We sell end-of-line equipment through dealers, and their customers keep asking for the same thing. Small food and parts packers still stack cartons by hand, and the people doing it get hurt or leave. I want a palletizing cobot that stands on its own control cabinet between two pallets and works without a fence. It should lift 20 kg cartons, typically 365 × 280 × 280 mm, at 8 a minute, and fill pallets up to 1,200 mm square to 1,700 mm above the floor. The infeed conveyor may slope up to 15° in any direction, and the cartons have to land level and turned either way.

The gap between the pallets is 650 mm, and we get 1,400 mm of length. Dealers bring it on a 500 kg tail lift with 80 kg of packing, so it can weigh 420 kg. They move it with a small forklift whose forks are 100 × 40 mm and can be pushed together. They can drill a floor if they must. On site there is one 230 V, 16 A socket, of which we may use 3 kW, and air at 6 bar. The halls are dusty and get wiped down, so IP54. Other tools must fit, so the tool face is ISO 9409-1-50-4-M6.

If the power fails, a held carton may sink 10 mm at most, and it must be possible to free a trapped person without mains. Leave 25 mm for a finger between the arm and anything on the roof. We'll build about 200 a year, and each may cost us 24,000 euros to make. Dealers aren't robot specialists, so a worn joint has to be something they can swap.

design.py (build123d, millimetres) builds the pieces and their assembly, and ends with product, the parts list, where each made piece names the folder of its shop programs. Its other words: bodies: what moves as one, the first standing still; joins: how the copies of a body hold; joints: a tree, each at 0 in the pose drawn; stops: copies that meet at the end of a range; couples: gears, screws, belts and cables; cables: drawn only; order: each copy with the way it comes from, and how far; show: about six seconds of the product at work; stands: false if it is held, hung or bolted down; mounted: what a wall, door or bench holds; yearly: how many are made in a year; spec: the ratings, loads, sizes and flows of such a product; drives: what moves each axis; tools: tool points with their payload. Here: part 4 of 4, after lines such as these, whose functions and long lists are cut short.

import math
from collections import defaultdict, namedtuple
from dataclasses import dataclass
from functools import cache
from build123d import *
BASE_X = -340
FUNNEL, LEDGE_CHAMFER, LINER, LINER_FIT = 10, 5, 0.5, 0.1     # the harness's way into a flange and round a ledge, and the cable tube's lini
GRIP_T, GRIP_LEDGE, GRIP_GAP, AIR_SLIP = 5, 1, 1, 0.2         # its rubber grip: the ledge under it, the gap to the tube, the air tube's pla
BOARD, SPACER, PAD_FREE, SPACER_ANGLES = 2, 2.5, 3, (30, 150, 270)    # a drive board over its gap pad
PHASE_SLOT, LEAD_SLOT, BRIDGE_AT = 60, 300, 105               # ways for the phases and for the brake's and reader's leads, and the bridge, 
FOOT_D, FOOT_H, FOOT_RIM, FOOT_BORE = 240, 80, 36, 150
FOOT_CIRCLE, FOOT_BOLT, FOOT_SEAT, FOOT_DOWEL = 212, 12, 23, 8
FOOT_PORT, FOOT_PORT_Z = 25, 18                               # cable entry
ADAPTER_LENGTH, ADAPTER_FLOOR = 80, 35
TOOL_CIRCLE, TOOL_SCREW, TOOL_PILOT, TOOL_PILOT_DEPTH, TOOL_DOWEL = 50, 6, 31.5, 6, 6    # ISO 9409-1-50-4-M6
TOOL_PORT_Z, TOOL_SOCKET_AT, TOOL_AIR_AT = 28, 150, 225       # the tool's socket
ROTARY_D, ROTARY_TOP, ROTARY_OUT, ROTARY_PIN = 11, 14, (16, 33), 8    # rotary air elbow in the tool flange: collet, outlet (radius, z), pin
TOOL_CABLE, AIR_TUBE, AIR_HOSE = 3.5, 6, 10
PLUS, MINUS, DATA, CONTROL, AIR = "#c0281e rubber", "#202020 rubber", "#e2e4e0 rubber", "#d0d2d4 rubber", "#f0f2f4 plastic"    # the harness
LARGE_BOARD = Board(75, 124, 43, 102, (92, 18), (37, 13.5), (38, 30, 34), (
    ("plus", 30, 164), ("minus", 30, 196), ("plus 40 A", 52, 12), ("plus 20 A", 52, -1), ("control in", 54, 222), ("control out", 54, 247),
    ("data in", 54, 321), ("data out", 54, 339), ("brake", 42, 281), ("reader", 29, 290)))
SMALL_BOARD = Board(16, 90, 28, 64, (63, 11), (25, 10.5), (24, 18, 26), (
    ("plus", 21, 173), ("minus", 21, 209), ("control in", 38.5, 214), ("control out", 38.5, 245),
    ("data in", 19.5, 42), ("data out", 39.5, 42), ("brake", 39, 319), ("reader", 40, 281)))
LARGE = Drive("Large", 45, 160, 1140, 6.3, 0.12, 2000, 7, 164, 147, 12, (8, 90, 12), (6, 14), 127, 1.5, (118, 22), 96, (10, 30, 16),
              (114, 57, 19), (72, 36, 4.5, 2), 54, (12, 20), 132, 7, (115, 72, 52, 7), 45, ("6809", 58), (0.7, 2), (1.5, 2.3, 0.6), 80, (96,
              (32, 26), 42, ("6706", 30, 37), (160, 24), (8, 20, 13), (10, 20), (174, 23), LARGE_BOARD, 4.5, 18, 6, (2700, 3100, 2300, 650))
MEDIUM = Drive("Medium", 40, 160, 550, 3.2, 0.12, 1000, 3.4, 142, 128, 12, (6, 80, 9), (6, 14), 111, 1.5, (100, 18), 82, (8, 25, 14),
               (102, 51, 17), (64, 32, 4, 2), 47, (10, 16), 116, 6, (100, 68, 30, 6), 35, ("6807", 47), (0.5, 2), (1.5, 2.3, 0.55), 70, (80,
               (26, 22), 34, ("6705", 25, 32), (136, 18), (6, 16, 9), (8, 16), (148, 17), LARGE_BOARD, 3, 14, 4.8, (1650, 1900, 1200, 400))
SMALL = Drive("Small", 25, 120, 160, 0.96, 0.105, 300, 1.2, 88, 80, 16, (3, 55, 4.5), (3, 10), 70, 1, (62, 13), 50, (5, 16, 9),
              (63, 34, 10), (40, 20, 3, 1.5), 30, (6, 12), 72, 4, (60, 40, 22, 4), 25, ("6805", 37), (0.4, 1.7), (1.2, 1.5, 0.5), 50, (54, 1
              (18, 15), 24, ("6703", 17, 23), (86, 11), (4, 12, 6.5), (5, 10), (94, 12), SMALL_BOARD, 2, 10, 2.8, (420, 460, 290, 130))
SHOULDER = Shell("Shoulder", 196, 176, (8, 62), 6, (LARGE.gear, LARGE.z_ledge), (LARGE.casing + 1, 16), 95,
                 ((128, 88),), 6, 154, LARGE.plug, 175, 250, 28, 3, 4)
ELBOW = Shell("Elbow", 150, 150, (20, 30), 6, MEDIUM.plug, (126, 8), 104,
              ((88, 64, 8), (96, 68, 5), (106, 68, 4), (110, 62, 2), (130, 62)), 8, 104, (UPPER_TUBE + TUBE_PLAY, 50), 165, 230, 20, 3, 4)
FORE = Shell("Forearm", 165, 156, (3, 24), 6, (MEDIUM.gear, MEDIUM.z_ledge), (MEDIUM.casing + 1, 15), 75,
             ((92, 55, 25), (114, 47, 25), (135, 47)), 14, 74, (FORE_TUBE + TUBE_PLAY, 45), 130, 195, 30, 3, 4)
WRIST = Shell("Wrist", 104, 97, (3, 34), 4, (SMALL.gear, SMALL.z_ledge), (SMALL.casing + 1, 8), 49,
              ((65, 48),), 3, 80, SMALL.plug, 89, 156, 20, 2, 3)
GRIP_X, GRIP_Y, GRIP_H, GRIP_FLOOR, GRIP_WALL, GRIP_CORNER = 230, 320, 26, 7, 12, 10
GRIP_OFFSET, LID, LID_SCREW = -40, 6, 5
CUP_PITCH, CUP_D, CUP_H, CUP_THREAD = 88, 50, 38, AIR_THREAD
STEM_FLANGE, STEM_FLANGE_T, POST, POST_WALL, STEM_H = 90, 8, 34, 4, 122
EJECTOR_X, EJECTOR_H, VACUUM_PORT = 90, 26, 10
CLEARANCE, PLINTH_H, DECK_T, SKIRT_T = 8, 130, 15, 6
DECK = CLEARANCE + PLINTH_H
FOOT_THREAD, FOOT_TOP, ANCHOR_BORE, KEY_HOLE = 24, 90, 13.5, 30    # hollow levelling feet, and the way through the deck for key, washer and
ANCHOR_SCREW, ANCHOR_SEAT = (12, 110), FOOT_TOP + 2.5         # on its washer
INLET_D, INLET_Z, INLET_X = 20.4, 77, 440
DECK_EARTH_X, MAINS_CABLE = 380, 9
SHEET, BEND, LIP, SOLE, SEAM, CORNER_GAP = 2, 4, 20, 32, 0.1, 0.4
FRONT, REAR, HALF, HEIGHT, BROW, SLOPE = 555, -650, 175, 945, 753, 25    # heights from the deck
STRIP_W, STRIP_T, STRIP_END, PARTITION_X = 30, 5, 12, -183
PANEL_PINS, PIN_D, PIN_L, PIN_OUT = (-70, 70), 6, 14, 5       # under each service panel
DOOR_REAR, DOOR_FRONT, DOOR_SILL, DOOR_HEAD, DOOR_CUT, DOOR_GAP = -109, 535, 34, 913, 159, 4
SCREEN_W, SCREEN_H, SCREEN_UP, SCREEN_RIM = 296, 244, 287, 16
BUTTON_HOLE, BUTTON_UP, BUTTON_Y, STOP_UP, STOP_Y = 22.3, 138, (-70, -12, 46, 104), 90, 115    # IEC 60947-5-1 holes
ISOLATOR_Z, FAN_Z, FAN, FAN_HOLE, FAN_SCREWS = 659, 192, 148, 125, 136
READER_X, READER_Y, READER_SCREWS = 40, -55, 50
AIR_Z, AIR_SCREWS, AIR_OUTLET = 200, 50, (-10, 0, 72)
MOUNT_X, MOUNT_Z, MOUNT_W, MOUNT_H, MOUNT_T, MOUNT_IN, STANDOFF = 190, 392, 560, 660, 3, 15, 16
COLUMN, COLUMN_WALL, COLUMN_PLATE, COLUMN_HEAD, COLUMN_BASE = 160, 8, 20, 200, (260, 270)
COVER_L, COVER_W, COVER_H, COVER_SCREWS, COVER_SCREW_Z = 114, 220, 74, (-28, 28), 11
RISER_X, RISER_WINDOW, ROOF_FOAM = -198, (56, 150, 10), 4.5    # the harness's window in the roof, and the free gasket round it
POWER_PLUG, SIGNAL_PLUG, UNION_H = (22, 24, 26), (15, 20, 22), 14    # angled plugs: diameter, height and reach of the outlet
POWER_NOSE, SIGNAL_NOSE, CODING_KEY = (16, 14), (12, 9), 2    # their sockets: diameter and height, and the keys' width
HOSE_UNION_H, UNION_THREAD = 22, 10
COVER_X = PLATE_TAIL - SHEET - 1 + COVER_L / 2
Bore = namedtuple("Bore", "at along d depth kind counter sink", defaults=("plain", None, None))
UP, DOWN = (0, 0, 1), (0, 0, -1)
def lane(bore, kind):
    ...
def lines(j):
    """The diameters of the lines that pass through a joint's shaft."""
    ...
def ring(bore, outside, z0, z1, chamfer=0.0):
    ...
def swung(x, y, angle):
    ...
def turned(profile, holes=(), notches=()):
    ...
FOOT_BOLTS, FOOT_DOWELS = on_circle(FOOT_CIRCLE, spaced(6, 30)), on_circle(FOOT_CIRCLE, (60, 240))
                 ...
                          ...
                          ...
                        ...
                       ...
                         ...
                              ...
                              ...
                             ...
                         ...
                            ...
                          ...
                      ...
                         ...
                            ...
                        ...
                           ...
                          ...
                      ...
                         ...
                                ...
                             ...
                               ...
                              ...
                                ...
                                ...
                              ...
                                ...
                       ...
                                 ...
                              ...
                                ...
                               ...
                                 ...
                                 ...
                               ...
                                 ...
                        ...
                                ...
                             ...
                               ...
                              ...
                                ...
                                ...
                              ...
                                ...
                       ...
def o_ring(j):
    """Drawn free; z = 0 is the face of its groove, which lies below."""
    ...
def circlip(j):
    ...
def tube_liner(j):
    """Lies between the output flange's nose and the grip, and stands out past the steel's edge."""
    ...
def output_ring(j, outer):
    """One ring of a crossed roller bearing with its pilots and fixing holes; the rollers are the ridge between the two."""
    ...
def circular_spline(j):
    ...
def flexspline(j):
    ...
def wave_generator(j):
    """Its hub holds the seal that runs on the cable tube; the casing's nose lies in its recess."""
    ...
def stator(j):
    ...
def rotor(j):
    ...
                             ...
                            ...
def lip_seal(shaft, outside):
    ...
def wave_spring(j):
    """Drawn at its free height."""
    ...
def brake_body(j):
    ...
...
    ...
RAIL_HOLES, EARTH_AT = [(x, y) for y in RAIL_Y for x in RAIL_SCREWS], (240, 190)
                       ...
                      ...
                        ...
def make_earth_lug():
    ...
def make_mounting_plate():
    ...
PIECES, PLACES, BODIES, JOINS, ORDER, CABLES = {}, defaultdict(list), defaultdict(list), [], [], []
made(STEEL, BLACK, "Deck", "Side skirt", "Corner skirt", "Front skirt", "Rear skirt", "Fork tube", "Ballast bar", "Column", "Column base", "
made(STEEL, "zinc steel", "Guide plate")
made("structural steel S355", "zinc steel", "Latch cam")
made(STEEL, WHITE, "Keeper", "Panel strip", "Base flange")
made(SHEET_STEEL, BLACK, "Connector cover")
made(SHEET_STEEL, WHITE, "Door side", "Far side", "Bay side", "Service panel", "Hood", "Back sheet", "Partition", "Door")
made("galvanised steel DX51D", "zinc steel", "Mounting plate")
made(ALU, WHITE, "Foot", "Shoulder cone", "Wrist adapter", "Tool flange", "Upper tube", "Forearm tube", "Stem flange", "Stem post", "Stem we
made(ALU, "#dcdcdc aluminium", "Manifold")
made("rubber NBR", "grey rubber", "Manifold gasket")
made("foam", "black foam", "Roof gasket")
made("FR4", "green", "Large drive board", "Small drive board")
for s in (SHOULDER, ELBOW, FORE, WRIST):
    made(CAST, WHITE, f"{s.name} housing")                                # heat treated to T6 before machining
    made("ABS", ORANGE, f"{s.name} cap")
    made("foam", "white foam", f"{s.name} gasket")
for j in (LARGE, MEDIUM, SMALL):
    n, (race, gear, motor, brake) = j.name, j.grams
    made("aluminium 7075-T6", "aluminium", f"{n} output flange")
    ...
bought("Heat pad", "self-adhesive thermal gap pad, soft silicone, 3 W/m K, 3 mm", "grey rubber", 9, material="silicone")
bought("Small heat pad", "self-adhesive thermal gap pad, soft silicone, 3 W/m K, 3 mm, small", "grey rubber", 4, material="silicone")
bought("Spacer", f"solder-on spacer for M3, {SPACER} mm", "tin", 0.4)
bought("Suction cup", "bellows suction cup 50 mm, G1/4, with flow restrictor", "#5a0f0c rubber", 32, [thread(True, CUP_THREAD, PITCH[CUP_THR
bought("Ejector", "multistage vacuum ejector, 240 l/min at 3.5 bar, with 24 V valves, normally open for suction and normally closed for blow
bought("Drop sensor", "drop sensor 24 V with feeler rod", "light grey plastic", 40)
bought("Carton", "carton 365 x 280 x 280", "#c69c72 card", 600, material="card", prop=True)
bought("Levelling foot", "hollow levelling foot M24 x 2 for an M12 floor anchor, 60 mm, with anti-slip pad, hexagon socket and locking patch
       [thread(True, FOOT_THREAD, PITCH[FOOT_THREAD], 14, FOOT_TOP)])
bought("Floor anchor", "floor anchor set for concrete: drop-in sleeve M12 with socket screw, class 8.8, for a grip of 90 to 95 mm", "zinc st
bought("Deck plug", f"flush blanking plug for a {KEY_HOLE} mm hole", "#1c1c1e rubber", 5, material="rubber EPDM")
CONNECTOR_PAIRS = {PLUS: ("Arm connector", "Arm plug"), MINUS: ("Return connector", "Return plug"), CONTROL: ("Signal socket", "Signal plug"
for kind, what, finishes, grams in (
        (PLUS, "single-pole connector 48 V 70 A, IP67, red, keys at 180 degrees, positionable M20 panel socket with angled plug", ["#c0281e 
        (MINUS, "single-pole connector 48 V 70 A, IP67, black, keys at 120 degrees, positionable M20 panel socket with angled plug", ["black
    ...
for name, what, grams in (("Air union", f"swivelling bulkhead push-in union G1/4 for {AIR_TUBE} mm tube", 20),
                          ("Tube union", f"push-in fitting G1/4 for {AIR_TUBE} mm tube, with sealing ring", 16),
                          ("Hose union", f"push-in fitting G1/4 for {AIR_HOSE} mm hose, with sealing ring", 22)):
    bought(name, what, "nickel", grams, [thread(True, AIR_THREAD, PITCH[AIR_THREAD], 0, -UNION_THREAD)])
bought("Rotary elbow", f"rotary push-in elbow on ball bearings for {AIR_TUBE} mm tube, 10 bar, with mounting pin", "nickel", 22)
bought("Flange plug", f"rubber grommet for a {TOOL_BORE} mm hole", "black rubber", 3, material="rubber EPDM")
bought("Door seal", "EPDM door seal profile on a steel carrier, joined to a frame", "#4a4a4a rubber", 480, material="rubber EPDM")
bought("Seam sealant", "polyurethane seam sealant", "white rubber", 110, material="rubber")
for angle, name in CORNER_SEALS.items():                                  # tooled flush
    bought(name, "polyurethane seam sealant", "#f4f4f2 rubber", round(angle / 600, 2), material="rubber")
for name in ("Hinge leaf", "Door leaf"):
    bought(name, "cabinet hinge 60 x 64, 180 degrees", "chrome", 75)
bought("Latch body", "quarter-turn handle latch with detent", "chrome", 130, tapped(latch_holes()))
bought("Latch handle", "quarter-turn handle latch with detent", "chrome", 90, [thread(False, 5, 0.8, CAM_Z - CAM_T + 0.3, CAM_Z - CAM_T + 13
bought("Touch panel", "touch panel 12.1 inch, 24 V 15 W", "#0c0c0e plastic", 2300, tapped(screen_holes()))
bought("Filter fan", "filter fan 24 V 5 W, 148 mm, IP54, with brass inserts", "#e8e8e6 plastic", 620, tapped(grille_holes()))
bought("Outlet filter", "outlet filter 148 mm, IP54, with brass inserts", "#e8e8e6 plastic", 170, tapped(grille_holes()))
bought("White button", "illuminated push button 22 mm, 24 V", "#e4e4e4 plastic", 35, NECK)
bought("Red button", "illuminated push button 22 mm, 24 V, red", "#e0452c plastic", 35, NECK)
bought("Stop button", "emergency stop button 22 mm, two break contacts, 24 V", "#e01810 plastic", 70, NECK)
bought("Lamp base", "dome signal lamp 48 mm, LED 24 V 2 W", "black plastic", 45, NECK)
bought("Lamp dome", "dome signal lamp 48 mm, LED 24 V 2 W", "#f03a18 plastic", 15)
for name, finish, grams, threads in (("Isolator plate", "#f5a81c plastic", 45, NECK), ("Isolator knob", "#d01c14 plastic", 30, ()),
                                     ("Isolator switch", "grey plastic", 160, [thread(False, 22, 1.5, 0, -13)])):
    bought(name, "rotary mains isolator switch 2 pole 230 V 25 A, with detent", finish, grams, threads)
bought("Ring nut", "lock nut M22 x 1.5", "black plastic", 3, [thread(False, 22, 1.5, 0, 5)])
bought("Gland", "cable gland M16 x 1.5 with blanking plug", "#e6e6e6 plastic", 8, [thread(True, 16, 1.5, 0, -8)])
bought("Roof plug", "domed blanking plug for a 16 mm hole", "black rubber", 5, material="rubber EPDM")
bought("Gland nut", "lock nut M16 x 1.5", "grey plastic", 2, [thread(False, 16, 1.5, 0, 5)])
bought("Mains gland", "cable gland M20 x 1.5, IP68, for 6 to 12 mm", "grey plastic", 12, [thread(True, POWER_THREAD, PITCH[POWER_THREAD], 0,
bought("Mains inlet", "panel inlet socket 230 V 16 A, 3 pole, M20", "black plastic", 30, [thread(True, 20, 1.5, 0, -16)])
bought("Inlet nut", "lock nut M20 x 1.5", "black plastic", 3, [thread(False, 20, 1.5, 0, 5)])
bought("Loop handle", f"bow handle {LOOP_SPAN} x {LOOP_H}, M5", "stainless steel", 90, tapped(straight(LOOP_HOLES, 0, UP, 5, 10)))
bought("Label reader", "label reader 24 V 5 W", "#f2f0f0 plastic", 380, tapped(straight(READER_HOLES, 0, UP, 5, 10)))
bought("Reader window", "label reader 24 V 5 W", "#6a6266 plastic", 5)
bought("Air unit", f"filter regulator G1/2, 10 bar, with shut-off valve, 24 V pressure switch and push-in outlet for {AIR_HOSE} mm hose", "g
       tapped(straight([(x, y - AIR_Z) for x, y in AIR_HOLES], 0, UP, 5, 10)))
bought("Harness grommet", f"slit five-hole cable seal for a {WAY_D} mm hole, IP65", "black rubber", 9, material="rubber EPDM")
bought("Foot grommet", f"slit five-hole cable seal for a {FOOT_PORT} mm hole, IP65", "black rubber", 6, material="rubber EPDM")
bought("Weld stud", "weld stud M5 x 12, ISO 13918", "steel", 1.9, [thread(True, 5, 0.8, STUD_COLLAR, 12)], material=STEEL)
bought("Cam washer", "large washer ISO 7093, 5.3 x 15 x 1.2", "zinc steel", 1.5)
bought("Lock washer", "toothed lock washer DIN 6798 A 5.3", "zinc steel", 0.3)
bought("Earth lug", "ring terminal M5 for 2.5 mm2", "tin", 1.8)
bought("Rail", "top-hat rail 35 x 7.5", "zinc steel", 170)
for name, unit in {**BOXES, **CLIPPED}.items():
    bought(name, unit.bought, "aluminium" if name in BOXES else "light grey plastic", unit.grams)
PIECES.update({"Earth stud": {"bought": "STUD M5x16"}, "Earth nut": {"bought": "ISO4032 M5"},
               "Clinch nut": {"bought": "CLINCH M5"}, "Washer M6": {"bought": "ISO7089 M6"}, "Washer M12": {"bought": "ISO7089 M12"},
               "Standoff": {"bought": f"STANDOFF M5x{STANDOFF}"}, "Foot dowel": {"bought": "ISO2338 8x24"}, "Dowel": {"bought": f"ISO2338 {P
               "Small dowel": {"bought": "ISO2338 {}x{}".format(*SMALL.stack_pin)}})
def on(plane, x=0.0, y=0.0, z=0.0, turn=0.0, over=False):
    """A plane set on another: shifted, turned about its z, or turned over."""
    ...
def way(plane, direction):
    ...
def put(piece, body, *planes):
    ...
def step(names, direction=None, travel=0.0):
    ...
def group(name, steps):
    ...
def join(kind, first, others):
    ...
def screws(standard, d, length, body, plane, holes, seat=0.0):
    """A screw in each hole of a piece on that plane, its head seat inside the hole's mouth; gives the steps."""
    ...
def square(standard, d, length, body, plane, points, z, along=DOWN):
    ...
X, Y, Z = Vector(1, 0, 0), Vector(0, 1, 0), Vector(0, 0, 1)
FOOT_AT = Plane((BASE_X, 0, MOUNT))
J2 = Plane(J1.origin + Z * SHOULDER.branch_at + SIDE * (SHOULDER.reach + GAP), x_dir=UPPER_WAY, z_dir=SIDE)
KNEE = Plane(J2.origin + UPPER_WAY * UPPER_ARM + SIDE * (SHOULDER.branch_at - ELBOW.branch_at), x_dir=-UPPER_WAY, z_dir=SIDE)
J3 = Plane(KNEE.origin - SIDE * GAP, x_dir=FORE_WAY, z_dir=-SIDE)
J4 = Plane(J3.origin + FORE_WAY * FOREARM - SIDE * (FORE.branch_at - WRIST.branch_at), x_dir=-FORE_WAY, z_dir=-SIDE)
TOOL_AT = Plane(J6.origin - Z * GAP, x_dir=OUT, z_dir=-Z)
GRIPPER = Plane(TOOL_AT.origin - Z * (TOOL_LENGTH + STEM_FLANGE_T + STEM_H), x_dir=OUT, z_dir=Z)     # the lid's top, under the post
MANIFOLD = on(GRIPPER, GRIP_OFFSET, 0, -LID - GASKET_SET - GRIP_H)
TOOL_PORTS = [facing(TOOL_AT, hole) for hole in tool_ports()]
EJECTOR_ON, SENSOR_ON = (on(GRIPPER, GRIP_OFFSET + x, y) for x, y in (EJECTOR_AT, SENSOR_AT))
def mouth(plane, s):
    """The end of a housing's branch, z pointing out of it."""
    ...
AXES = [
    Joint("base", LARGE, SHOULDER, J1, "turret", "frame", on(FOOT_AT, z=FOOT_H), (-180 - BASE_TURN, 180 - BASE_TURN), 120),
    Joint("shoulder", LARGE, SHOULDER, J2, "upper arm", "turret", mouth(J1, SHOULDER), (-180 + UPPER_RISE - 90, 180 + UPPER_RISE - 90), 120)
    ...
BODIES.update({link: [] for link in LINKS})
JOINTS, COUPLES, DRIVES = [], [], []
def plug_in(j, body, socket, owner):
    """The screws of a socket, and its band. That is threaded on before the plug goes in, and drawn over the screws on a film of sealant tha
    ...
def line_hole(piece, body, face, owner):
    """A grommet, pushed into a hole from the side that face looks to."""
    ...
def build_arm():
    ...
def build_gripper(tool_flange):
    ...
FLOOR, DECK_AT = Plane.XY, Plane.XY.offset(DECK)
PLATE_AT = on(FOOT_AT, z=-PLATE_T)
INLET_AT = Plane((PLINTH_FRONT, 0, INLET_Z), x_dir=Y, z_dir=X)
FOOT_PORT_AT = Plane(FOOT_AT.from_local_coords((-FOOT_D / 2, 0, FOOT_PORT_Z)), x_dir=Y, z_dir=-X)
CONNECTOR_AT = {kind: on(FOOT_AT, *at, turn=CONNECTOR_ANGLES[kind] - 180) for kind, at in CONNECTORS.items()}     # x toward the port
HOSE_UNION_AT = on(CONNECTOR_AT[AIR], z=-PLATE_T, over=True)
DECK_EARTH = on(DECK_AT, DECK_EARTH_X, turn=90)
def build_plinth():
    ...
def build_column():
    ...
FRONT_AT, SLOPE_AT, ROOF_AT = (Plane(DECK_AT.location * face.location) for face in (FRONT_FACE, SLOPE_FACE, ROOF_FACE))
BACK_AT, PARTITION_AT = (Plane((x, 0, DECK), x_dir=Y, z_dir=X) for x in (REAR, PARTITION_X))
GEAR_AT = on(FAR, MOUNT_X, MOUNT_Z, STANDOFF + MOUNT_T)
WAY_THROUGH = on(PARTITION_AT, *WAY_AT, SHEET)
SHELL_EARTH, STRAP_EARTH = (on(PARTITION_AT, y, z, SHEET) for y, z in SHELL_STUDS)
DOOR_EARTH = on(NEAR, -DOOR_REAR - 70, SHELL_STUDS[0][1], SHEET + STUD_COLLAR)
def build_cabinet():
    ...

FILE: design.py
def anchor_down():
    """On site, once the anchors' sleeves are set to a template and the feet are levelled."""
    steps = step(put("Washer M12", "frame", *(on(FLOOR, x, y, FOOT_TOP) for x, y in FEET)), Z, DECK - FOOT_TOP + 5)
    steps += step(put("Floor anchor", "frame", *(on(FLOOR, x, y, ANCHOR_SEAT) for x, y in FEET)), Z, DECK + 5)
    return steps + [s for x, y in FEET for s in line_hole("Deck plug", "frame", on(DECK_AT, x, y), ["Deck-1"])]


def build_station():
    plinth, (arm, tool_flange) = build_plinth(), build_arm()
    steps = step(plinth) + build_column() + build_cabinet()
    seat, pins = put("Arm plate", "frame", PLATE_AT), put("Foot dowel", "frame", *(on(FOOT_AT, x, y, -14) for x, y in FOOT_DOWELS))
    join("press", seat, pins)
    # The air passes the plate in a tapped hole between two fittings; the lower collet hangs free in the column's bay.
    unions = step(put("Hose union", "frame", HOSE_UNION_AT), -Z, 20) + step(put("Tube union", "frame", CONNECTOR_AT[AIR]), Z, 20)
    steps += step(group("arm plate", step(seat) + unions), Z, 40) + square("ISO4762", 12, 45, "frame", FOOT_AT, HEAD_BOLTS, 0) + step(pins, Z, 30)
    steps += step([put(socket, "frame", CONNECTOR_AT[kind])[0] for kind, (socket, _) in CONNECTOR_PAIRS.items()], Z, 20)
    foot = put("Foot", "frame", FOOT_AT)
    steps += step(foot, Z, 30) + square("ISO4762", FOOT_BOLT, 45, "frame", FOOT_AT, FOOT_BOLTS, FOOT_SEAT)
    steps += step(arm, Z, 50) + plug_in(LARGE, "frame", AXES[0].socket, foot)
    # The harness is fed into the foot by its small ends, and the slit seal closes round it.
    steps += line_hole("Foot grommet", "frame", FOOT_PORT_AT, foot)
    steps += step([put(plug, "frame", CONNECTOR_AT[kind])[0] for kind, (_, plug) in CONNECTOR_PAIRS.items()], Z, 20)
    steps += step(put("Connector cover", "frame", on(PLATE_AT, COVER_X, 0, COVER_H + 3, over=True)), Z, 80)
    steps += screws("ISO7380", 5, 12, "frame", PLATE_AT, [Bore((COVER_X + x, k * COVER_W / 2, COVER_SCREW_Z + 3), (0, -k, 0), 5, 0) for x in COVER_SCREWS for k in (-1, 1)])
    ORDER.extend(steps + build_gripper(tool_flange) + anchor_down())


build_station()


# ================================================================ cables, all
# 230 V 16 A: inlet, gland, terminals, isolator, breaker, filter, then the drive supply and the logic supply. From the terminals an earth wire goes to
#   a stud of its own on the mounting plate and the cabinet, and to a screw in the deck; a strap goes from the cabinet to the door.
# 48 V 60 A: drive supply, two contactors in series, bus breaker with soft start, bus terminals (the shunt hangs on them), arm connectors, and in a red
#   and a black core from board to board: 10 mm2 to the shoulder, 6 mm2 behind that board's 40 A fuse to the elbow, 2.5 mm2 behind the elbow's 20 A fuse
#   to wrist 3. The cores' ring lugs lie on studs. Each board drives its motor by three phase wires, with up to 75 A (large) or 16 A (small), and
#   measures each phase both ways, to 110 or 22 A; the peak torques ask 74 A (base, shoulder), 36 A (elbow) and 15.9 A (wrists).
#   The controller shares out the supply among the axes.
# Control cable, eight cores, from the control terminals from board to board. Logic: 48 V 0.3 A from ahead of the contactors; each board makes of it
#   5 V for its encoder reader and 3.3 V for controller and EtherCAT. Stop A: 48 V 0.2 A, the only source of the gate drivers' 12 V and of the second
#   brake switch's gate. Stop B: 48 V 0.9 A, the only source of the brake coils and of the drivers' enable. A return. Four cores for the tool: 24 V,
#   0 V, IO-Link and the drop sensor's signal, which go on from wrist 3 to the socket in the tool flange.
# 24 V 10 A: logic supply to controller, touch panel, safety relay, input output unit and fan; that unit works the other three buttons, lamps, label reader,
#   the air unit's pressure switch and the tool.
# Stopping: the stop button's two channels, and those of a guard or scanner through a gland in the roof, go to the safety relay. Its instant contacts
#   tell the controller, which brakes the arm on its path; 0.5 s later the others drop both contactors and open Stop A and Stop B. Either of these alone
#   takes the torque off and closes the brakes, whatever the bus and the firmware do; the vacuum stays on. The left white button resets the relay,
#   through both contactors' mirror contacts. Stop A and Stop B each have their own fuse, cable and relay contact, and nothing else feeds them.
#   Each brake coil decays against a 35 V clamp, so that it closes in about 25 ms when a supply or a cable fails, and the load sinks 4 mm at most.
# Freeing a person: no brake is ever opened without its motor holding the weight. With mains, after a reset, the right white button is a 24 V
#   hold-to-run input for guiding the arm by hand at 250 mm/s at most; the stop button overrides it. Without mains, the joint's cap
#   comes off, and a 6 mm tommy bar in the winding wheel turns the rotor against the closed brake: 13 N m lift the loaded arm, by 60 mm a turn
#   at full reach, and it stays wherever the bar is let go.
# Data: EtherCAT from the controller through its connector and from board to board. Each board keeps its joint's zero, measured against the dowel
#   of its flange at the works, and wrist 3 its count of turns.
# Air, 6 bar: air unit, 10 mm hose, two fittings in the arm plate, a 6 mm tube through all six shafts, rotary elbow and union in the tool flange, ejector.
# Twist: inside the arm there is no jacketed cable, only loose fine-stranded FEP cores and pairs in open braid, greased, in PTFE-lined tubes. Each line
#   is gripped once, behind its shaft, and lies free from there to the next board, where its arch is the slack. The base's lines make a loop in the foot.
#   The tool's cores lie in a coil of three turns, which wrist 3 winds to four or opens to two. The air tube slides in the grips, and ends in the
#   rotary elbow, so that wrist 3 doesn't twist it.
FOOT_LOOP = ((40, 250, 24), (28, 520, 34))                    # from and to: radius, angle, height
TOOL_COIL = ((13, 115, 9.5), (25, 195, 13.2), (25, TOOL_SOCKET_AT + 3 * 360 - 25, 24))
WALL_LANES = {MINUS: -2, PLUS: -1, AIR: 0, DATA: 1, CONTROL: 2}    # side by side between a motor and the housing's wall


def point(body, plane, at, direction):
    return [body, [round(v, 2) for v in plane.from_local_coords(at)], [round(v, 4) for v in way(plane, direction).normalized()]]


def back(points):
    return [[body, at, [-v for v in direction]] for body, at, direction in points[::-1]]


def cable(d, finish, points):
    CABLES.append({"d": d, "finish": finish, "through": points})


def coil(body, plane, start, end, aside=(0, 0)):
    """A point at each quarter turn between two places (radius, angle, height); aside moves a line out and up in its bundle."""
    count, (out, round_by, up) = round((end[1] - start[1]) / 90), (b - a for a, b in zip(start, end))
    places = [[a + (b - a) * k / count for a, b in zip(start, end)] for k in range(count + 1)]
    return [point(body, plane, (*swung(r + aside[0], 0, angle), z + aside[1]), (*swung(out, r * math.radians(round_by), angle), up)) for r, angle, z in places]


def arch(axis, d, a, b):
    """Up from a, over, and down to b, above the board."""
    dx, dy, start = b[0] - a[0], b[1] - a[1], max(a[2], b[2])
    top = min(start + math.hypot(dx, dy) / 2, axis.shell.top - axis.shell.cap_wall - 1.5 - d / 2)
    return [point(axis.held, axis.at, a, UP), point(axis.held, axis.at, (a[0] + dx / 2, a[1] + dy / 2, top), (dx, dy, 0)), point(axis.held, axis.at, b, DOWN)]


def on_board(j, at):
    return (*at, j.z_board + BOARD + 0.5)


def pole(axis, kind, side):
    """Where a line ends on a board. The 48 V cores in and out share a stud, but for the plus behind a fuse."""
    fused = {"shoulder": "plus 40 A", "elbow": "plus 20 A"}.get(axis.name, "plus") if side == "out" else "plus"
    return on_board(axis.drive, axis.drive.board.socket({PLUS: fused, MINUS: "minus", DATA: f"data {side}", CONTROL: f"control {side}"}[kind]))


def in_grip(j, kind):
    return (*lane(j.bundle, kind), j.z_grip + GRIP_T)


def up_the_shaft(axis, kind, side):
    """From the flange through the grip to the board."""
    j, at = axis.drive, lane(axis.drive.bundle, kind)
    rise = [point(axis.driven, axis.at, (*at, j.z_plug + FUNNEL + 5), UP), point(axis.held, axis.at, (*at, j.z_tail - 10), UP)]
    return rise + ([] if kind == AIR else arch(axis, lines(j)[kind], in_grip(j, kind), pole(axis, kind, side)))


def down_the_wall(axis, kind, side):
    """From the board down beside the motor, and over the ledge into the branch."""
    j, s = axis.drive, axis.shell
    x, over, pitch = {SHOULDER: (79, (93, 111), 8), FORE: (67, (81, 98), 6), WRIST: (41.5, (48.5, 62), 5)}[s]
    y = pitch * WALL_LANES[kind]
    start = in_grip(j, kind) if kind == AIR else pole(axis, kind, side)
    return (arch(axis, lines(j)[kind], start, on_board(j, (x, y)))
            + [point(axis.held, axis.at, (x, y, over[1] + 2.4 * (over[0] - x)), DOWN), point(axis.held, axis.at, (over[0], 0.8 * y, over[1]), (1, 0, -1))])


def harness(kind):
    """The runs from the connector on the arm plate to wrist 3; each ends on a board, but the air tube and the tool's cores go on to the tool flange."""
    one, two, three, four, five, six = AXES
    _, height, reach = POWER_PLUG if kind in (PLUS, MINUS) else SIGNAL_PLUG
    plug = ([point("frame", CONNECTOR_AT[kind], (0, 0, UNION_H), UP), point("frame", CONNECTOR_AT[kind], (20, 0, UNION_H + 20), (1, 0, 0))] if kind == AIR else
            [point("frame", CONNECTOR_AT[kind], (reach, 0, height), (1, 0, 0))])
    entry = plug + [point("frame", FOOT_PORT_AT, (*lane(FOOT_PORT - 3, kind), z), DOWN) for z in (3, (FOOT_BORE - FOOT_D) / 2 - 10)]
    entry += coil("frame", FOOT_AT, *FOOT_LOOP, [-v for v in lane(FOOT_PORT - 3, kind)])
    y = 6 * WALL_LANES[kind]
    upper = [point("upper arm", mouth(J2, SHOULDER), (0, y, 10), UP), point("upper arm", mouth(KNEE, ELBOW), (8, -y, -20), DOWN)]
    fore = [point("forearm", mouth(J3, FORE), (10, y, -10), UP)] + [point("forearm", mouth(J4, WRIST), (2, 0.7 * y, z), DOWN) for z in (ADAPTER_LENGTH + 40, 10)]
    runs = [entry + up_the_shaft(one, kind, "in"), down_the_wall(one, kind, "out") + up_the_shaft(two, kind, "in"),
            down_the_wall(two, kind, "out") + upper + up_the_shaft(three, kind, "in"), down_the_wall(three, kind, "out") + fore + back(down_the_wall(four, kind, "in")),
            back(up_the_shaft(four, kind, "out")) + back(down_the_wall(five, kind, "in")), back(up_the_shaft(five, kind, "out")) + back(down_the_wall(six, kind, "in"))]
    if kind == CONTROL:
        lead = coil("tool", TOOL_AT, *TOOL_COIL[:2])[:1] + coil("tool", TOOL_AT, *TOOL_COIL[1:])
        runs.append(back(up_the_shaft(six, kind, "out")) + lead + [point("tool", TOOL_PORTS[0], (0, 0, -UNION_THREAD), UP)])
    if kind == AIR:
        runs.append(back(up_the_shaft(six, kind, "out"))[:1] + [point(six.held, TOOL_AT, (0, 0, ROTARY_TOP), UP)])
    return runs


def terminal(name, k=0, lower=False):
    """The end of a wire that comes from the front into a unit on the mounting plate."""
    unit = {**BOXES, **CLIPPED}[name]
    x, y = unit.x + 10 * k, unit.y + (unit.h / 2 - 10) * (-1 if lower else 1)
    in_mouth = (k + (poles(unit) - 1) / 2) % 1 == 0
    return [point("frame", GEAR_AT, (x, y, z), DOWN) for z in (125, unit.depth - 1.5 * in_mouth)]


def looped(a, b):
    """From one end to the other, in a bow in front of the mounting plate."""
    p, q = Vector(a[0][1]), Vector(b[0][1])
    return back(a) + [point("frame", FLOOR, tuple((p + q) / 2 + GEAR_AT.z_dir * min((q - p).length / 2, 45)), tuple(q - p))] + b


def behind(face, x, y, depth):
    return [point("frame", face, (x, y, -depth), DOWN)]


def lug(body, face):
    """The end of a wire in the ring terminal on a stud."""
    return [point(body, face, (0, 60, 40), (0, -1, -1.5)), point(body, face, (0, 19, 3), (0, -1, 0))]

def wire_arm():
    for kind in (PLUS, MINUS, DATA, CONTROL):
        for d, run in zip([lines(axis.drive)[kind] for axis in AXES] + [TOOL_CABLE], harness(kind)):
            cable(d, kind, run)
    cable(AIR_TUBE, AIR, [p for run in harness(AIR) for p in run])
    outlet = swung(ROTARY_OUT[0], 0, TOOL_AIR_AT)
    cable(AIR_TUBE, AIR, [point("tool", TOOL_AT, (*outlet, ROTARY_OUT[1]), (*outlet, 0)), point("tool", TOOL_PORTS[1], (0, 0, -UNION_THREAD), UP)])
    for axis in AXES:
        j, (radius, pitch) = axis.drive, axis.drive.board.bridge
        for k in (-1, 0, 1):
            at, stud = swung(j.lead_radius, k * (j.lead + 0.3), PHASE_SLOT), swung(radius, k * pitch, BRIDGE_AT)
            cable(j.lead, "black rubber", [point(axis.held, axis.at, (*at, j.z_turns), UP)] + arch(axis, j.lead, on_board(j, at), on_board(j, stud)))
        rise = max(j.slot_circle, j.board.notch[0]) / 2 + 2
        for name, aside, d, z in (("brake", 1.5, j.brake[0], j.z_brake + 4), ("reader", -1.5, j.reader - 2, j.z_reader - 1)):
            out = [point(axis.held, axis.at, (*swung(r, aside, LEAD_SLOT), z), (*swung(1, 0, LEAD_SLOT), 0)) for r in (d / 2, rise - 5)]
            cable(1.5, "black rubber", out + arch(axis, 1.5, on_board(j, swung(rise, aside, LEAD_SLOT)), on_board(j, j.board.socket(name))))
    socket, union = TOOL_PORTS
    cable(4, CONTROL, [point("tool", socket, (0, 0, SIGNAL_NOSE[1]), UP), point("tool", GRIPPER, (-80, 22, STEM_H + 15), (0.4, 0.6, -1)),
                       point("tool", EJECTOR_ON, (-5, 0, EJECTOR_H + 10), DOWN)])
    cable(AIR_TUBE, AIR, [point("tool", union, (0, 0, UNION_H), UP), point("tool", GRIPPER, (-62, 62, STEM_H + 20), DOWN), point("tool", EJECTOR_ON, (-12, 22, EJECTOR_H / 2), (1, 0, 0))])
    cable(3, CONTROL, [point("tool", EJECTOR_ON, (9, -6, EJECTOR_H + 5), (1, -1, 0)), point("tool", SENSOR_ON, (6, 30, 36), (0, -1, 0)), point("tool", SENSOR_ON, (6, 0, 12), DOWN)])


def wire_cabinet():
    mains, low, earth = "black rubber", "#3050a0 rubber", "#c8c820 rubber"
    cable(MAINS_CABLE, mains, [point("frame", INLET_AT, (0, 0, -30), DOWN), point("frame", DECK_AT, (INLET_X, 0, -DECK_T), UP), point("frame", DECK_AT, (INLET_X, 0, 30), UP),
                               point("frame", DECK_AT, (INLET_X - 30, -30, 500), UP)] + terminal("Mains terminals", 0, True))
    cable(3, earth, back(terminal("Mains terminals", 1, True)) + [point("frame", GEAR_AT, (EARTH_AT[0] - 20, EARTH_AT[1] + 75, 145), (1, 0.5, 0))]
          + lug("frame", on(GEAR_AT, *EARTH_AT)))
    cable(3, earth, back(terminal("Mains terminals", 1.4, True)) + [point("frame", DECK_AT, (INLET_X - 80, -10, 300), DOWN)] + lug("frame", DECK_EARTH))
    cable(3, earth, back(terminal("Mains terminals", 1)) + [point("frame", DECK_AT, (100, -40, 760), (-1, 0, 0))] + lug("frame", SHELL_EARTH))
    cable(3, earth, back(lug("frame", STRAP_EARTH)) + [point("frame", DECK_AT, (DOOR_REAR + 20, -HALF + 75, 760), (1, -0.3, 0))] + lug("door", DOOR_EARTH))
    cable(7, mains, behind(FRONT_AT, -12, ISOLATOR_Z + 12, 62) + terminal("Mains terminals")[1:])
    cable(7, mains, behind(FRONT_AT, -12, ISOLATOR_Z - 12, 62) + terminal("Breaker")[1:])
    for d, finish, a, b in (
        (7, mains, ("Breaker", 0, True), ("Mains filter",)), (7, mains, ("Mains filter", -1, True), ("Drive supply", 2)), (6, mains, ("Mains filter", 1, True), ("Logic supply", 1, True)),
        (7, PLUS, ("Drive supply", -1), ("First contactor", 0, True)), (7, PLUS, ("First contactor", 1), ("Second contactor", -1)),
        (7, PLUS, ("Second contactor", 0, True), ("Bus breaker", 1.5, True)), (7, PLUS, ("Bus breaker", -1.5, True), ("Bus terminals", 1.5, True)),
        (7, MINUS, ("Drive supply", -2), ("Bus terminals", 0.5, True)),
        (4, PLUS, ("Bus terminals", -0.5, True), ("Shunt", 0.5)), (4, MINUS, ("Bus terminals", -1.5, True), ("Shunt", -0.5)),
        (4, low, ("Logic supply", -2), ("Safety relay", 1.5)), (4, low, ("Logic supply", -1), ("Input output unit", 2)), (4, low, ("Logic supply", -1, True), ("Controller", -2)),
        (4, low, ("Safety relay", -0.5, True), ("Second contactor", 1)), (4, low, ("Safety relay", 0.5, True), ("First contactor", -1)),     # coil and mirror contact
        (4, low, ("Safety relay", 1.5, True), ("Controller", -2.5)),                                                                      # instant contacts
        (5, PLUS, ("Drive supply", 0.5), ("Control terminals", 1, True)),                                                # logic and the stop lines' feed
        (4, low, ("Control terminals", 0), ("Safety relay", -1.5)), (4, low, ("Control terminals", 1), ("Safety relay", -1.5, True)),     # Stop A; Stop B
        (4, low, ("Control terminals", -1, True), ("Input output unit", -0.5, True)),                                                     # the tool's cores
        (5, DATA, ("Controller", -1), ("Input output unit", 2, True)),
    ):
        cable(d, finish, looped(terminal(*a), terminal(*b)))
    cable(4, low, behind(SLOPE_AT, 0, SCREEN_UP + 40, 45) + terminal("Logic supply", 1))
    cable(5, DATA, behind(SLOPE_AT, -40, SCREEN_UP, 45) + terminal("Controller", 1))
    cable(4, low, behind(FRONT_AT, -10, FAN_Z, 62) + terminal("Logic supply", 2, True))
    hub = [point("frame", DECK_AT, (330, -20, 700), (-1, 0, 0))]
    cable(5, low, behind(SLOPE_AT, STOP_Y, STOP_UP, 42) + [point("frame", DECK_AT, (400, 10, 735), (-1, -0.3, 0))] + terminal("Safety relay", 0.5))
    for side in (-1, 1):                                                  # signal and common: reset, start, halt, hand guiding
        for (y, up), (name, k) in zip(BUTTONS, (("Safety relay", -0.5), ("Input output unit", 0.5), ("Input output unit", 1.5), ("Input output unit", 2.5))):
            cable(2, low, behind(SLOPE_AT, y + 4 * side, up, 42) + hub + terminal(name, k + side / 2))
    for k, (x, y) in enumerate(LAMPS):                                    # two cores each
        cable(5, low, behind(ROOF_AT, x, y, 42) + terminal("Input output unit", k - 2.5))
    cable(4, low, behind(ROOF_AT, READER_X, READER_Y, 0) + behind(ROOF_AT, READER_X, READER_Y, 30) + terminal("Input output unit", -0.5))

    def bay(kind):
        return [point("frame", WAY_THROUGH, (*lane(WAY_D - 3, kind), z), DOWN) for z in (18, BASE_X - COLUMN / 2 - PARTITION_X)]

    def riser(kind):
        return [point("frame", CONNECTOR_AT[kind], (0, 0, z), UP) for z in (-150, -UNION_THREAD)]

    for kind, k in ((PLUS, -0.5), (MINUS, -1.5)):
        cable(WAY_LINES[kind], kind, back(terminal("Bus terminals", k)) + [point("frame", DECK_AT, (-50, 0, 520 + 10 * k), (-1, 0.2, -0.3))] + bay(kind) + riser(kind))
    cable(WAY_LINES[DATA], DATA, back(terminal("Controller", 0)) + [point("frame", DECK_AT, (0, 10, 440), (-1, 0, 0))] + bay(DATA) + riser(DATA))
    cable(WAY_LINES[CONTROL], CONTROL, back(terminal("Control terminals", 0, True)) + [point("frame", DECK_AT, (0, 20, 560), (-1, 0, -0.5))] + bay(CONTROL) + riser(CONTROL))
    cable(WAY_LINES[AIR], low, back(terminal("Input output unit", -2, True)) + bay(AIR) + [point("frame", BACK_AT, (20, AIR_Z + 30, SHEET + 60), DOWN)])
    x, y, z = AIR_OUTLET
    cable(AIR_HOSE, AIR, [point("frame", BACK_AT, (x, AIR_Z + y, SHEET + z), UP), point("frame", BACK_AT, (x, AIR_Z + 60, BASE_X + RISER_X - REAR + 10), (0, 1, 0))]
          + [point("frame", HOSE_UNION_AT, (0, 0, below), DOWN) for below in (150, HOSE_UNION_H)])


wire_arm()
wire_cabinet()


def copies(piece, shape):
    return [at * shape for at in PLACES[piece]]


if __name__ == "__main__":
    assembly = Compound(children=[
        *copies("Deck", make_deck()),  # Deck
        *copies("Side skirt", make_side_skirt()),  # Side skirt
        *copies("Corner skirt", make_corner_skirt()),  # Corner skirt
        *copies("Front skirt", make_front_skirt()),  # Front skirt
        *copies("Rear skirt", make_rear_skirt()),  # Rear skirt
        *copies("Fork tube", make_fork_tube()),  # Fork tube
        *copies("Ballast bar", make_ballast_bar()),  # Ballast bar
        *copies("Column", make_column()),  # Column
        *copies("Column base", make_column_base()),  # Column base
        *copies("Column head", make_column_head()),  # Column head
        *copies("Gusset", make_gusset()),  # Gusset
        *copies("Arm plate", make_arm_plate()),  # Arm plate
        *copies("Guide plate", make_guide_plate()),  # Guide plate
        *copies("Latch cam", make_latch_cam()),  # Latch cam
        *copies("Keeper", make_keeper()),  # Keeper
        *copies("Panel strip", make_panel_strip()),  # Panel strip
        *copies("Connector cover", make_connector_cover()),  # Connector cover
        *copies("Door side", make_door_side()),  # Door side
        *copies("Far side", make_far_side()),  # Far side
        *copies("Bay side", make_bay_side()),  # Bay side
        *copies("Service panel", make_service_panel()),  # Service panel
        *copies("Hood", make_hood()),  # Hood
        *copies("Back sheet", make_back_sheet()),  # Back sheet
        *copies("Partition", make_partition()),  # Partition
        *copies("Door", make_door()),  # Door
        *copies("Base flange", make_base_flange()),  # Base flange
        *copies("Roof gasket", make_roof_gasket()),  # Roof gasket
        *copies("Mounting plate", make_mounting_plate()),  # Mounting plate
        *copies("Foot", make_foot()),  # Foot
        *copies("Shoulder cone", make_shoulder_cone()),  # Shoulder cone
        *copies("Wrist adapter", make_wrist_adapter()),  # Wrist adapter
        *copies("Tool flange", make_tool_flange()),  # Tool flange
        *copies("Upper tube", make_upper_tube()),  # Upper tube
        *copies("Forearm tube", make_forearm_tube()),  # Forearm tube
        *copies("Stem flange", make_stem_flange()),  # Stem flange
        *copies("Stem post", make_stem_post()),  # Stem post
        *copies("Stem web", make_stem_web()),  # Stem web
        *copies("Manifold lid", make_manifold_lid()),  # Manifold lid
        *copies("Manifold", make_manifold()),  # Manifold
        *copies("Manifold gasket", make_manifold_gasket()),  # Manifold gasket
        *copies("Large drive board", make_large_drive_board()),  # Large drive board
        *copies("Small drive board", make_small_drive_board()),  # Small drive board
        *copies("Shoulder housing", make_shoulder_housing()),  # Shoulder housing
        *copies("Shoulder cap", make_shoulder_cap()),  # Shoulder cap
        *copies("Shoulder gasket", make_shoulder_gasket()),  # Shoulder gasket
        *copies("Elbow housing", make_elbow_housing()),  # Elbow housing
        *copies("Elbow cap", make_elbow_cap()),  # Elbow cap
        *copies("Elbow gasket", make_elbow_gasket()),  # Elbow gasket
        *copies("Forearm housing", make_forearm_housing()),  # Forearm housing
        *copies("Forearm cap", make_forearm_cap()),  # Forearm cap
        *copies("Forearm gasket", make_forearm_gasket()),  # Forearm gasket
        *copies("Wrist housing", make_wrist_housing()),  # Wrist housing
        *copies("Wrist cap", make_wrist_cap()),  # Wrist cap
        *copies("Wrist gasket", make_wrist_gasket()),  # Wrist gasket
        *copies("Large output flange", make_large_output_flange()),  # Large output flange
        *copies("Large motor casing", make_large_motor_casing()),  # Large motor casing
        *copies("Large bearing plate", make_large_bearing_plate()),  # Large bearing plate
        *copies("Large gear spacer", make_large_gear_spacer()),  # Large gear spacer
        *copies("Large board carrier", make_large_board_carrier()),  # Large board carrier
        *copies("Large cable tube", make_large_cable_tube()),  # Large cable tube
        *copies("Large rotor shaft", make_large_rotor_shaft()),  # Large rotor shaft
        *copies("Large band", make_large_band()),  # Large band
        *copies("Large output bearing outer", output_ring(LARGE, True)),  # Large output bearing outer
        *copies("Large output bearing inner", output_ring(LARGE, False)),  # Large output bearing inner
        *copies("Large circular spline", circular_spline(LARGE)),  # Large circular spline
        *copies("Large flexspline", flexspline(LARGE)),  # Large flexspline
        *copies("Large wave generator", wave_generator(LARGE)),  # Large wave generator
        *copies("Large stator", stator(LARGE)),  # Large stator
        *copies("Large rotor", rotor(LARGE)),  # Large rotor
        *copies("Large rotor bearing outer", rotor_bearing(LARGE, True)),  # Large rotor bearing outer
        *copies("Large rotor bearing inner", rotor_bearing(LARGE, False)),  # Large rotor bearing inner
        *copies("Large tube bearing outer", tube_bearing(LARGE, True)),  # Large tube bearing outer
        *copies("Large tube bearing inner", tube_bearing(LARGE, False)),  # Large tube bearing inner
        *copies("Large shaft seal", lip_seal(LARGE.shaft, LARGE.shaft + 7)),  # Large shaft seal
        *copies("Large tube seal", lip_seal(LARGE.tube[0], LARGE.tube_seal)),  # Large tube seal
        *copies("Large wave spring", wave_spring(LARGE)),  # Large wave spring
        *copies("Large brake", brake_body(LARGE)),  # Large brake
        *copies("Large brake disc", brake_disc(LARGE)),  # Large brake disc
        *copies("Large motor encoder ring", motor_encoder_ring(LARGE)),  # Large motor encoder ring
        *copies("Large output encoder ring", output_encoder_ring(LARGE)),  # Large output encoder ring
        *copies("Large encoder reader", encoder_reader(LARGE)),  # Large encoder reader
        *copies("Large cable grip", cable_grip(LARGE)),  # Large cable grip
        *copies("Large socket dowel", socket_dowel(LARGE)),  # Large socket dowel
        *copies("Large circlip", circlip(LARGE)),  # Large circlip
        *copies("Large gear seal", o_ring(LARGE)),  # Large gear seal
        *copies("Large tube liner", tube_liner(LARGE)),  # Large tube liner
        *copies("Large winding wheel", make_large_winding_wheel()),  # Large winding wheel
        *copies("Medium output flange", make_medium_output_flange()),  # Medium output flange
        *copies("Medium motor casing", make_medium_motor_casing()),  # Medium motor casing
        *copies("Medium bearing plate", make_medium_bearing_plate()),  # Medium bearing plate
        *copies("Medium gear spacer", make_medium_gear_spacer()),  # Medium gear spacer
        *copies("Medium board carrier", make_medium_board_carrier()),  # Medium board carrier
        *copies("Medium cable tube", make_medium_cable_tube()),  # Medium cable tube
        *copies("Medium rotor shaft", make_medium_rotor_shaft()),  # Medium rotor shaft
        *copies("Medium band", make_medium_band()),  # Medium band
        *copies("Medium output bearing outer", output_ring(MEDIUM, True)),  # Medium output bearing outer
        *copies("Medium output bearing inner", output_ring(MEDIUM, False)),  # Medium output bearing inner
        *copies("Medium circular spline", circular_spline(MEDIUM)),  # Medium circular spline
        *copies("Medium flexspline", flexspline(MEDIUM)),  # Medium flexspline
        *copies("Medium wave generator", wave_generator(MEDIUM)),  # Medium wave generator
        *copies("Medium stator", stator(MEDIUM)),  # Medium stator
        *copies("Medium rotor", rotor(MEDIUM)),  # Medium rotor
        *copies("Medium rotor bearing outer", rotor_bearing(MEDIUM, True)),  # Medium rotor bearing outer
        *copies("Medium rotor bearing inner", rotor_bearing(MEDIUM, False)),  # Medium rotor bearing inner
        *copies("Medium tube bearing outer", tube_bearing(MEDIUM, True)),  # Medium tube bearing outer
        *copies("Medium tube bearing inner", tube_bearing(MEDIUM, False)),  # Medium tube bearing inner
        *copies("Medium shaft seal", lip_seal(MEDIUM.shaft, MEDIUM.shaft + 7)),  # Medium shaft seal
        *copies("Medium tube seal", lip_seal(MEDIUM.tube[0], MEDIUM.tube_seal)),  # Medium tube seal
        *copies("Medium wave spring", wave_spring(MEDIUM)),  # Medium wave spring
        *copies("Medium brake", brake_body(MEDIUM)),  # Medium brake
        *copies("Medium brake disc", brake_disc(MEDIUM)),  # Medium brake disc
        *copies("Medium motor encoder ring", motor_encoder_ring(MEDIUM)),  # Medium motor encoder ring
        *copies("Medium output encoder ring", output_encoder_ring(MEDIUM)),  # Medium output encoder ring
        *copies("Medium encoder reader", encoder_reader(MEDIUM)),  # Medium encoder reader
        *copies("Medium cable grip", cable_grip(MEDIUM)),  # Medium cable grip
        *copies("Medium socket dowel", socket_dowel(MEDIUM)),  # Medium socket dowel
        *copies("Medium circlip", circlip(MEDIUM)),  # Medium circlip
        *copies("Medium gear seal", o_ring(MEDIUM)),  # Medium gear seal
        *copies("Medium tube liner", tube_liner(MEDIUM)),  # Medium tube liner
        *copies("Medium winding wheel", make_medium_winding_wheel()),  # Medium winding wheel
        *copies("Small output flange", make_small_output_flange()),  # Small output flange
        *copies("Small motor casing", make_small_motor_casing()),  # Small motor casing
        *copies("Small bearing plate", make_small_bearing_plate()),  # Small bearing plate
        *copies("Small gear spacer", make_small_gear_spacer()),  # Small gear spacer
        *copies("Small board carrier", make_small_board_carrier()),  # Small board carrier
        *copies("Small cable tube", make_small_cable_tube()),  # Small cable tube
        *copies("Small rotor shaft", make_small_rotor_shaft()),  # Small rotor shaft
        *copies("Small band", make_small_band()),  # Small band
        *copies("Small output bearing outer", output_ring(SMALL, True)),  # Small output bearing outer
        *copies("Small output bearing inner", output_ring(SMALL, False)),  # Small output bearing inner
        *copies("Small circular spline", circular_spline(SMALL)),  # Small circular spline
        *copies("Small flexspline", flexspline(SMALL)),  # Small flexspline
        *copies("Small wave generator", wave_generator(SMALL)),  # Small wave generator
        *copies("Small stator", stator(SMALL)),  # Small stator
        *copies("Small rotor", rotor(SMALL)),  # Small rotor
        *copies("Small rotor bearing outer", rotor_bearing(SMALL, True)),  # Small rotor bearing outer
        *copies("Small rotor bearing inner", rotor_bearing(SMALL, False)),  # Small rotor bearing inner
        *copies("Small tube bearing outer", tube_bearing(SMALL, True)),  # Small tube bearing outer
        *copies("Small tube bearing inner", tube_bearing(SMALL, False)),  # Small tube bearing inner
        *copies("Small shaft seal", lip_seal(SMALL.shaft, SMALL.shaft + 7)),  # Small shaft seal
        *copies("Small tube seal", lip_seal(SMALL.tube[0], SMALL.tube_seal)),  # Small tube seal
        *copies("Small wave spring", wave_spring(SMALL)),  # Small wave spring
        *copies("Small brake", brake_body(SMALL)),  # Small brake
        *copies("Small brake disc", brake_disc(SMALL)),  # Small brake disc
        *copies("Small motor encoder ring", motor_encoder_ring(SMALL)),  # Small motor encoder ring
        *copies("Small output encoder ring", output_encoder_ring(SMALL)),  # Small output encoder ring
        *copies("Small encoder reader", encoder_reader(SMALL)),  # Small encoder reader
        *copies("Small cable grip", cable_grip(SMALL)),  # Small cable grip
        *copies("Small socket dowel", socket_dowel(SMALL)),  # Small socket dowel
        *copies("Small circlip", circlip(SMALL)),  # Small circlip
        *copies("Small gear seal", o_ring(SMALL)),  # Small gear seal
        *copies("Small tube liner", tube_liner(SMALL)),  # Small tube liner
        *copies("Small winding wheel", make_small_winding_wheel()),  # Small winding wheel
        *copies("Heat pad", heat_pad(LARGE_BOARD)),  # Heat pad
        *copies("Small heat pad", heat_pad(SMALL_BOARD)),  # Small heat pad
        *copies("Spacer", turned(ring(3.3, 6, 0, SPACER))),  # Spacer
        *copies("Suction cup", make_suction_cup()),  # Suction cup
        *copies("Ejector", make_ejector()),  # Ejector
        *copies("Drop sensor", make_drop_sensor()),  # Drop sensor
        *copies("Carton", make_carton()),  # Carton
        *copies("Levelling foot", make_levelling_foot()),  # Levelling foot
        *copies("Arm connector", make_arm_connector()),  # Arm connector
        *copies("Arm plug", make_arm_plug()),  # Arm plug
        *copies("Signal socket", make_signal_socket()),  # Signal socket
        *copies("Signal plug", make_signal_plug()),  # Signal plug
        *copies("Air union", make_air_union()),  # Air union
        *copies("Return connector", make_return_connector()),  # Return connector
        *copies("Return plug", make_return_plug()),  # Return plug
        *copies("Data socket", make_data_socket()),  # Data socket
        *copies("Data plug", make_data_plug()),  # Data plug
        *copies("Tube union", make_tube_union()),  # Tube union
        *copies("Hose union", make_hose_union()),  # Hose union
        *copies("Rotary elbow", make_rotary_elbow()),  # Rotary elbow
        *copies("Floor anchor", make_floor_anchor()),  # Floor anchor
        *copies("Deck plug", make_deck_plug()),  # Deck plug
        *copies("Flange plug", make_flange_plug()),  # Flange plug
        *copies("Door seal", make_door_seal()),  # Door seal
        *copies("Seam sealant", make_seam_sealant()),  # Seam sealant
        *copies("Square corner seal", corner_seal(90)),  # Square corner seal
        *copies("Brow corner seal", corner_seal(90 - SLOPE)),  # Brow corner seal
        *copies("Crest corner seal", corner_seal(SLOPE)),  # Crest corner seal
        *copies("Hinge leaf", hinge_leaf(-1)),  # Hinge leaf
        *copies("Door leaf", hinge_leaf(1)),  # Door leaf
        *copies("Latch body", make_latch_body()),  # Latch body
        *copies("Latch handle", make_latch_handle()),  # Latch handle
        *copies("Touch panel", make_touch_panel()),  # Touch panel
        *copies("Filter fan", make_filter_fan()),  # Filter fan
        *copies("Outlet filter", make_outlet_filter()),  # Outlet filter
        *copies("White button", make_push_button()),  # White button
        *copies("Red button", make_push_button()),  # Red button
        *copies("Stop button", make_stop_button()),  # Stop button
        *copies("Lamp base", make_lamp_base()),  # Lamp base
        *copies("Lamp dome", make_lamp_dome()),  # Lamp dome
        *copies("Isolator plate", make_isolator_plate()),  # Isolator plate
        *copies("Isolator knob", make_isolator_knob()),  # Isolator knob
        *copies("Isolator switch", make_isolator_switch()),  # Isolator switch
        *copies("Ring nut", nut(22, 26, 5)),  # Ring nut
        *copies("Gland", make_gland()),  # Gland
        *copies("Roof plug", make_roof_plug()),  # Roof plug
        *copies("Gland nut", nut(16, 20, 5)),  # Gland nut
        *copies("Mains gland", make_mains_gland()),  # Mains gland
        *copies("Mains inlet", make_mains_inlet()),  # Mains inlet
        *copies("Inlet nut", nut(20, 24, 5)),  # Inlet nut
        *copies("Loop handle", make_loop_handle()),  # Loop handle
        *copies("Label reader", make_label_reader()),  # Label reader
        *copies("Reader window", make_reader_window()),  # Reader window
        *copies("Air unit", make_air_unit()),  # Air unit
        *copies("Harness grommet", make_harness_grommet()),  # Harness grommet
        *copies("Foot grommet", make_foot_grommet()),  # Foot grommet
        *copies("Weld stud", make_weld_stud()),  # Weld stud
        *copies("Cam washer", turned(ring(5.3, 15, 0, 1.2))),  # Cam washer
        *copies("Lock washer", make_lock_washer()),  # Lock washer
        *copies("Earth lug", make_earth_lug()),  # Earth lug
        *copies("Rail", make_rail()),  # Rail
        *copies("Drive supply", boxed_unit("Drive supply")),  # Drive supply
        *copies("Controller", boxed_unit("Controller")),  # Controller
        *copies("Shunt", boxed_unit("Shunt")),  # Shunt
        *copies("Mains filter", boxed_unit("Mains filter")),  # Mains filter
        *copies("Mains terminals", clipped_unit("Mains terminals")),  # Mains terminals
        *copies("Breaker", clipped_unit("Breaker")),  # Breaker
        *copies("Logic supply", clipped_unit("Logic supply")),  # Logic supply
        *copies("Safety relay", clipped_unit("Safety relay")),  # Safety relay
        *copies("Input output unit", clipped_unit("Input output unit")),  # Input output unit
        *copies("First contactor", clipped_unit("First contactor")),  # First contactor
        *copies("Second contactor", clipped_unit("Second contactor")),  # Second contactor
        *copies("Control terminals", clipped_unit("Control terminals")),  # Control terminals
        *copies("Bus breaker", clipped_unit("Bus breaker")),  # Bus breaker
        *copies("Bus terminals", clipped_unit("Bus terminals")),  # Bus terminals
        *copies("Earth stud", make_earth_stud()),  # Earth stud
        *copies("Earth nut", nut(5, 8, 4.7)),  # Earth nut
        *copies("Clinch nut", make_clinch_nut()),  # Clinch nut
        *copies("Washer M6", turned(ring(6.4, 12, 0, 1.6))),  # Washer M6
        *copies("Washer M12", turned(ring(13, 24, 0, 2.5))),  # Washer M12
        *copies("Standoff", turned(ring(5, 7.1, 0, STANDOFF))),  # Standoff
        *copies("Foot dowel", dowel(FOOT_DOWEL, 24)),  # Foot dowel
        *copies("Dowel", dowel(PIN_D, PIN_L)),  # Dowel
        *copies("Small dowel", dowel(*SMALL.stack_pin)),  # Small dowel
        *copies("Sunk screw M4x12", screw("ISO10642", 4, 12)),  # Sunk screw M4x12
        *copies("Sunk screw M5x12", screw("ISO10642", 5, 12)),  # Sunk screw M5x12
        *copies("Sunk screw M6x16", screw("ISO10642", 6, 16)),  # Sunk screw M6x16
        *copies("Sunk screw M8x20", screw("ISO10642", 8, 20)),  # Sunk screw M8x20
        *copies("Screw M3x8", screw("ISO4762", 3, 8)),  # Screw M3x8
        *copies("Screw M3x10", screw("ISO4762", 3, 10)),  # Screw M3x10
        *copies("Screw M3x12", screw("ISO4762", 3, 12)),  # Screw M3x12
        *copies("Screw M3x35", screw("ISO4762", 3, 35)),  # Screw M3x35
        *copies("Screw M3x55", screw("ISO4762", 3, 55)),  # Screw M3x55
        *copies("Screw M4x6", screw("ISO4762", 4, 6)),  # Screw M4x6
        *copies("Screw M4x8", screw("ISO4762", 4, 8)),  # Screw M4x8
        *copies("Screw M4x12", screw("ISO4762", 4, 12)),  # Screw M4x12
        *copies("Screw M4x16", screw("ISO4762", 4, 16)),  # Screw M4x16
        *copies("Screw M4x30", screw("ISO4762", 4, 30)),  # Screw M4x30
        *copies("Screw M4x35", screw("ISO4762", 4, 35)),  # Screw M4x35
        *copies("Screw M5x10", screw("ISO4762", 5, 10)),  # Screw M5x10
        *copies("Screw M5x16", screw("ISO4762", 5, 16)),  # Screw M5x16
        *copies("Screw M6x12", screw("ISO4762", 6, 12)),  # Screw M6x12
        *copies("Screw M6x20", screw("ISO4762", 6, 20)),  # Screw M6x20
        *copies("Screw M6x80", screw("ISO4762", 6, 80)),  # Screw M6x80
        *copies("Screw M8x25", screw("ISO4762", 8, 25)),  # Screw M8x25
        *copies("Screw M8x90", screw("ISO4762", 8, 90)),  # Screw M8x90
        *copies("Screw M10x16", screw("ISO4762", 10, 16)),  # Screw M10x16
        *copies("Screw M10x30", screw("ISO4762", 10, 30)),  # Screw M10x30
        *copies("Screw M12x20", screw("ISO4762", 12, 20)),  # Screw M12x20
        *copies("Screw M12x35", screw("ISO4762", 12, 35)),  # Screw M12x35
        *copies("Screw M12x45", screw("ISO4762", 12, 45)),  # Screw M12x45
        *copies("Button screw M5x6", screw("ISO7380", 5, 6)),  # Button screw M5x6
        *copies("Button screw M5x8", screw("ISO7380", 5, 8)),  # Button screw M5x8
        *copies("Button screw M5x10", screw("ISO7380", 5, 10)),  # Button screw M5x10
        *copies("Button screw M5x12", screw("ISO7380", 5, 12)),  # Button screw M5x12
        *copies("Button screw M5x16", screw("ISO7380", 5, 16)),  # Button screw M5x16
        *copies("Button screw M6x12", screw("ISO7380", 6, 12)),  # Button screw M6x12
    ])

product = {
    "name": "Palletizing cobot on a cabinet base, 20 kg",
    "yearly": 200,
    "pieces": PIECES,
    "bodies": dict(BODIES),
    "joins": JOINS,
    # No hard stops: the controller keeps each axis in its range, the arm off the cabinet, and the acceleration low at full stretch and on a weak vacuum.
    "joints": JOINTS,
    "couples": COUPLES,
    "drives": DRIVES,
    "stops": [{"joint": "door", "at": 180, "between": ["Door leaf-1", "Hinge leaf-1"]}, {"joint": "door", "at": 0, "between": ["Door-1", "Door seal-1"]}],
    "tools": [{"on": "Manifold-1", "at": tuple(MANIFOLD.from_local_coords((0, 0, -CUP_H))), "payload_kg": 20}],
    "stands": False,
    "mounted": [f"Floor anchor-{k + 1}" for k in range(len(FEET))],
    "cables": CABLES,
    "order": ORDER,
    "show": [
        {"move": {"shoulder": 10, "elbow": -8, "wrist 1": 18}, "seconds": 0.8},
        {"move": {"base": 86, "wrist 3": 90}, "seconds": 1.2},
        {"move": {"shoulder": -28, "elbow": 22, "wrist 1": -50}, "seconds": 1.0},
        {"move": {"shoulder": 10, "elbow": -8, "wrist 1": 18, "wrist 2": 12}, "seconds": 0.9},
        {"move": {"base": -94, "wrist 2": 0, "wrist 3": -90}, "seconds": 1.8},
        {"move": {"shoulder": -22, "elbow": 14, "wrist 1": -36}, "seconds": 0.9},
        {"move": {"base": 0, "shoulder": 0, "elbow": 0, "wrist 1": 0, "wrist 3": 0}, "seconds": 1.2},
    ],
    "spec": {"grams": 370000, "volts": 230, "watts": 3000, "ip": 54, "mates": [["Tool flange-1", f"PCD {TOOL_CIRCLE}"]],
             "flows": [{"of": "air", "bar": 0.8, "bore": 5, "in": tuple(MANIFOLD.from_local_coords((*CUPS[0], 2))),
                        "out": tuple(MANIFOLD.from_local_coords((*EJECTOR_AT, GRIP_H + LID)))},
                       {"of": "air", "bar": 6, "bore": 4, "in": tuple(HOSE_UNION_AT.from_local_coords((0, 0, HOSE_UNION_H - 2))),
                        "out": tuple(CONNECTOR_AT[AIR].from_local_coords((0, 0, UNION_H - 2)))}]},
}
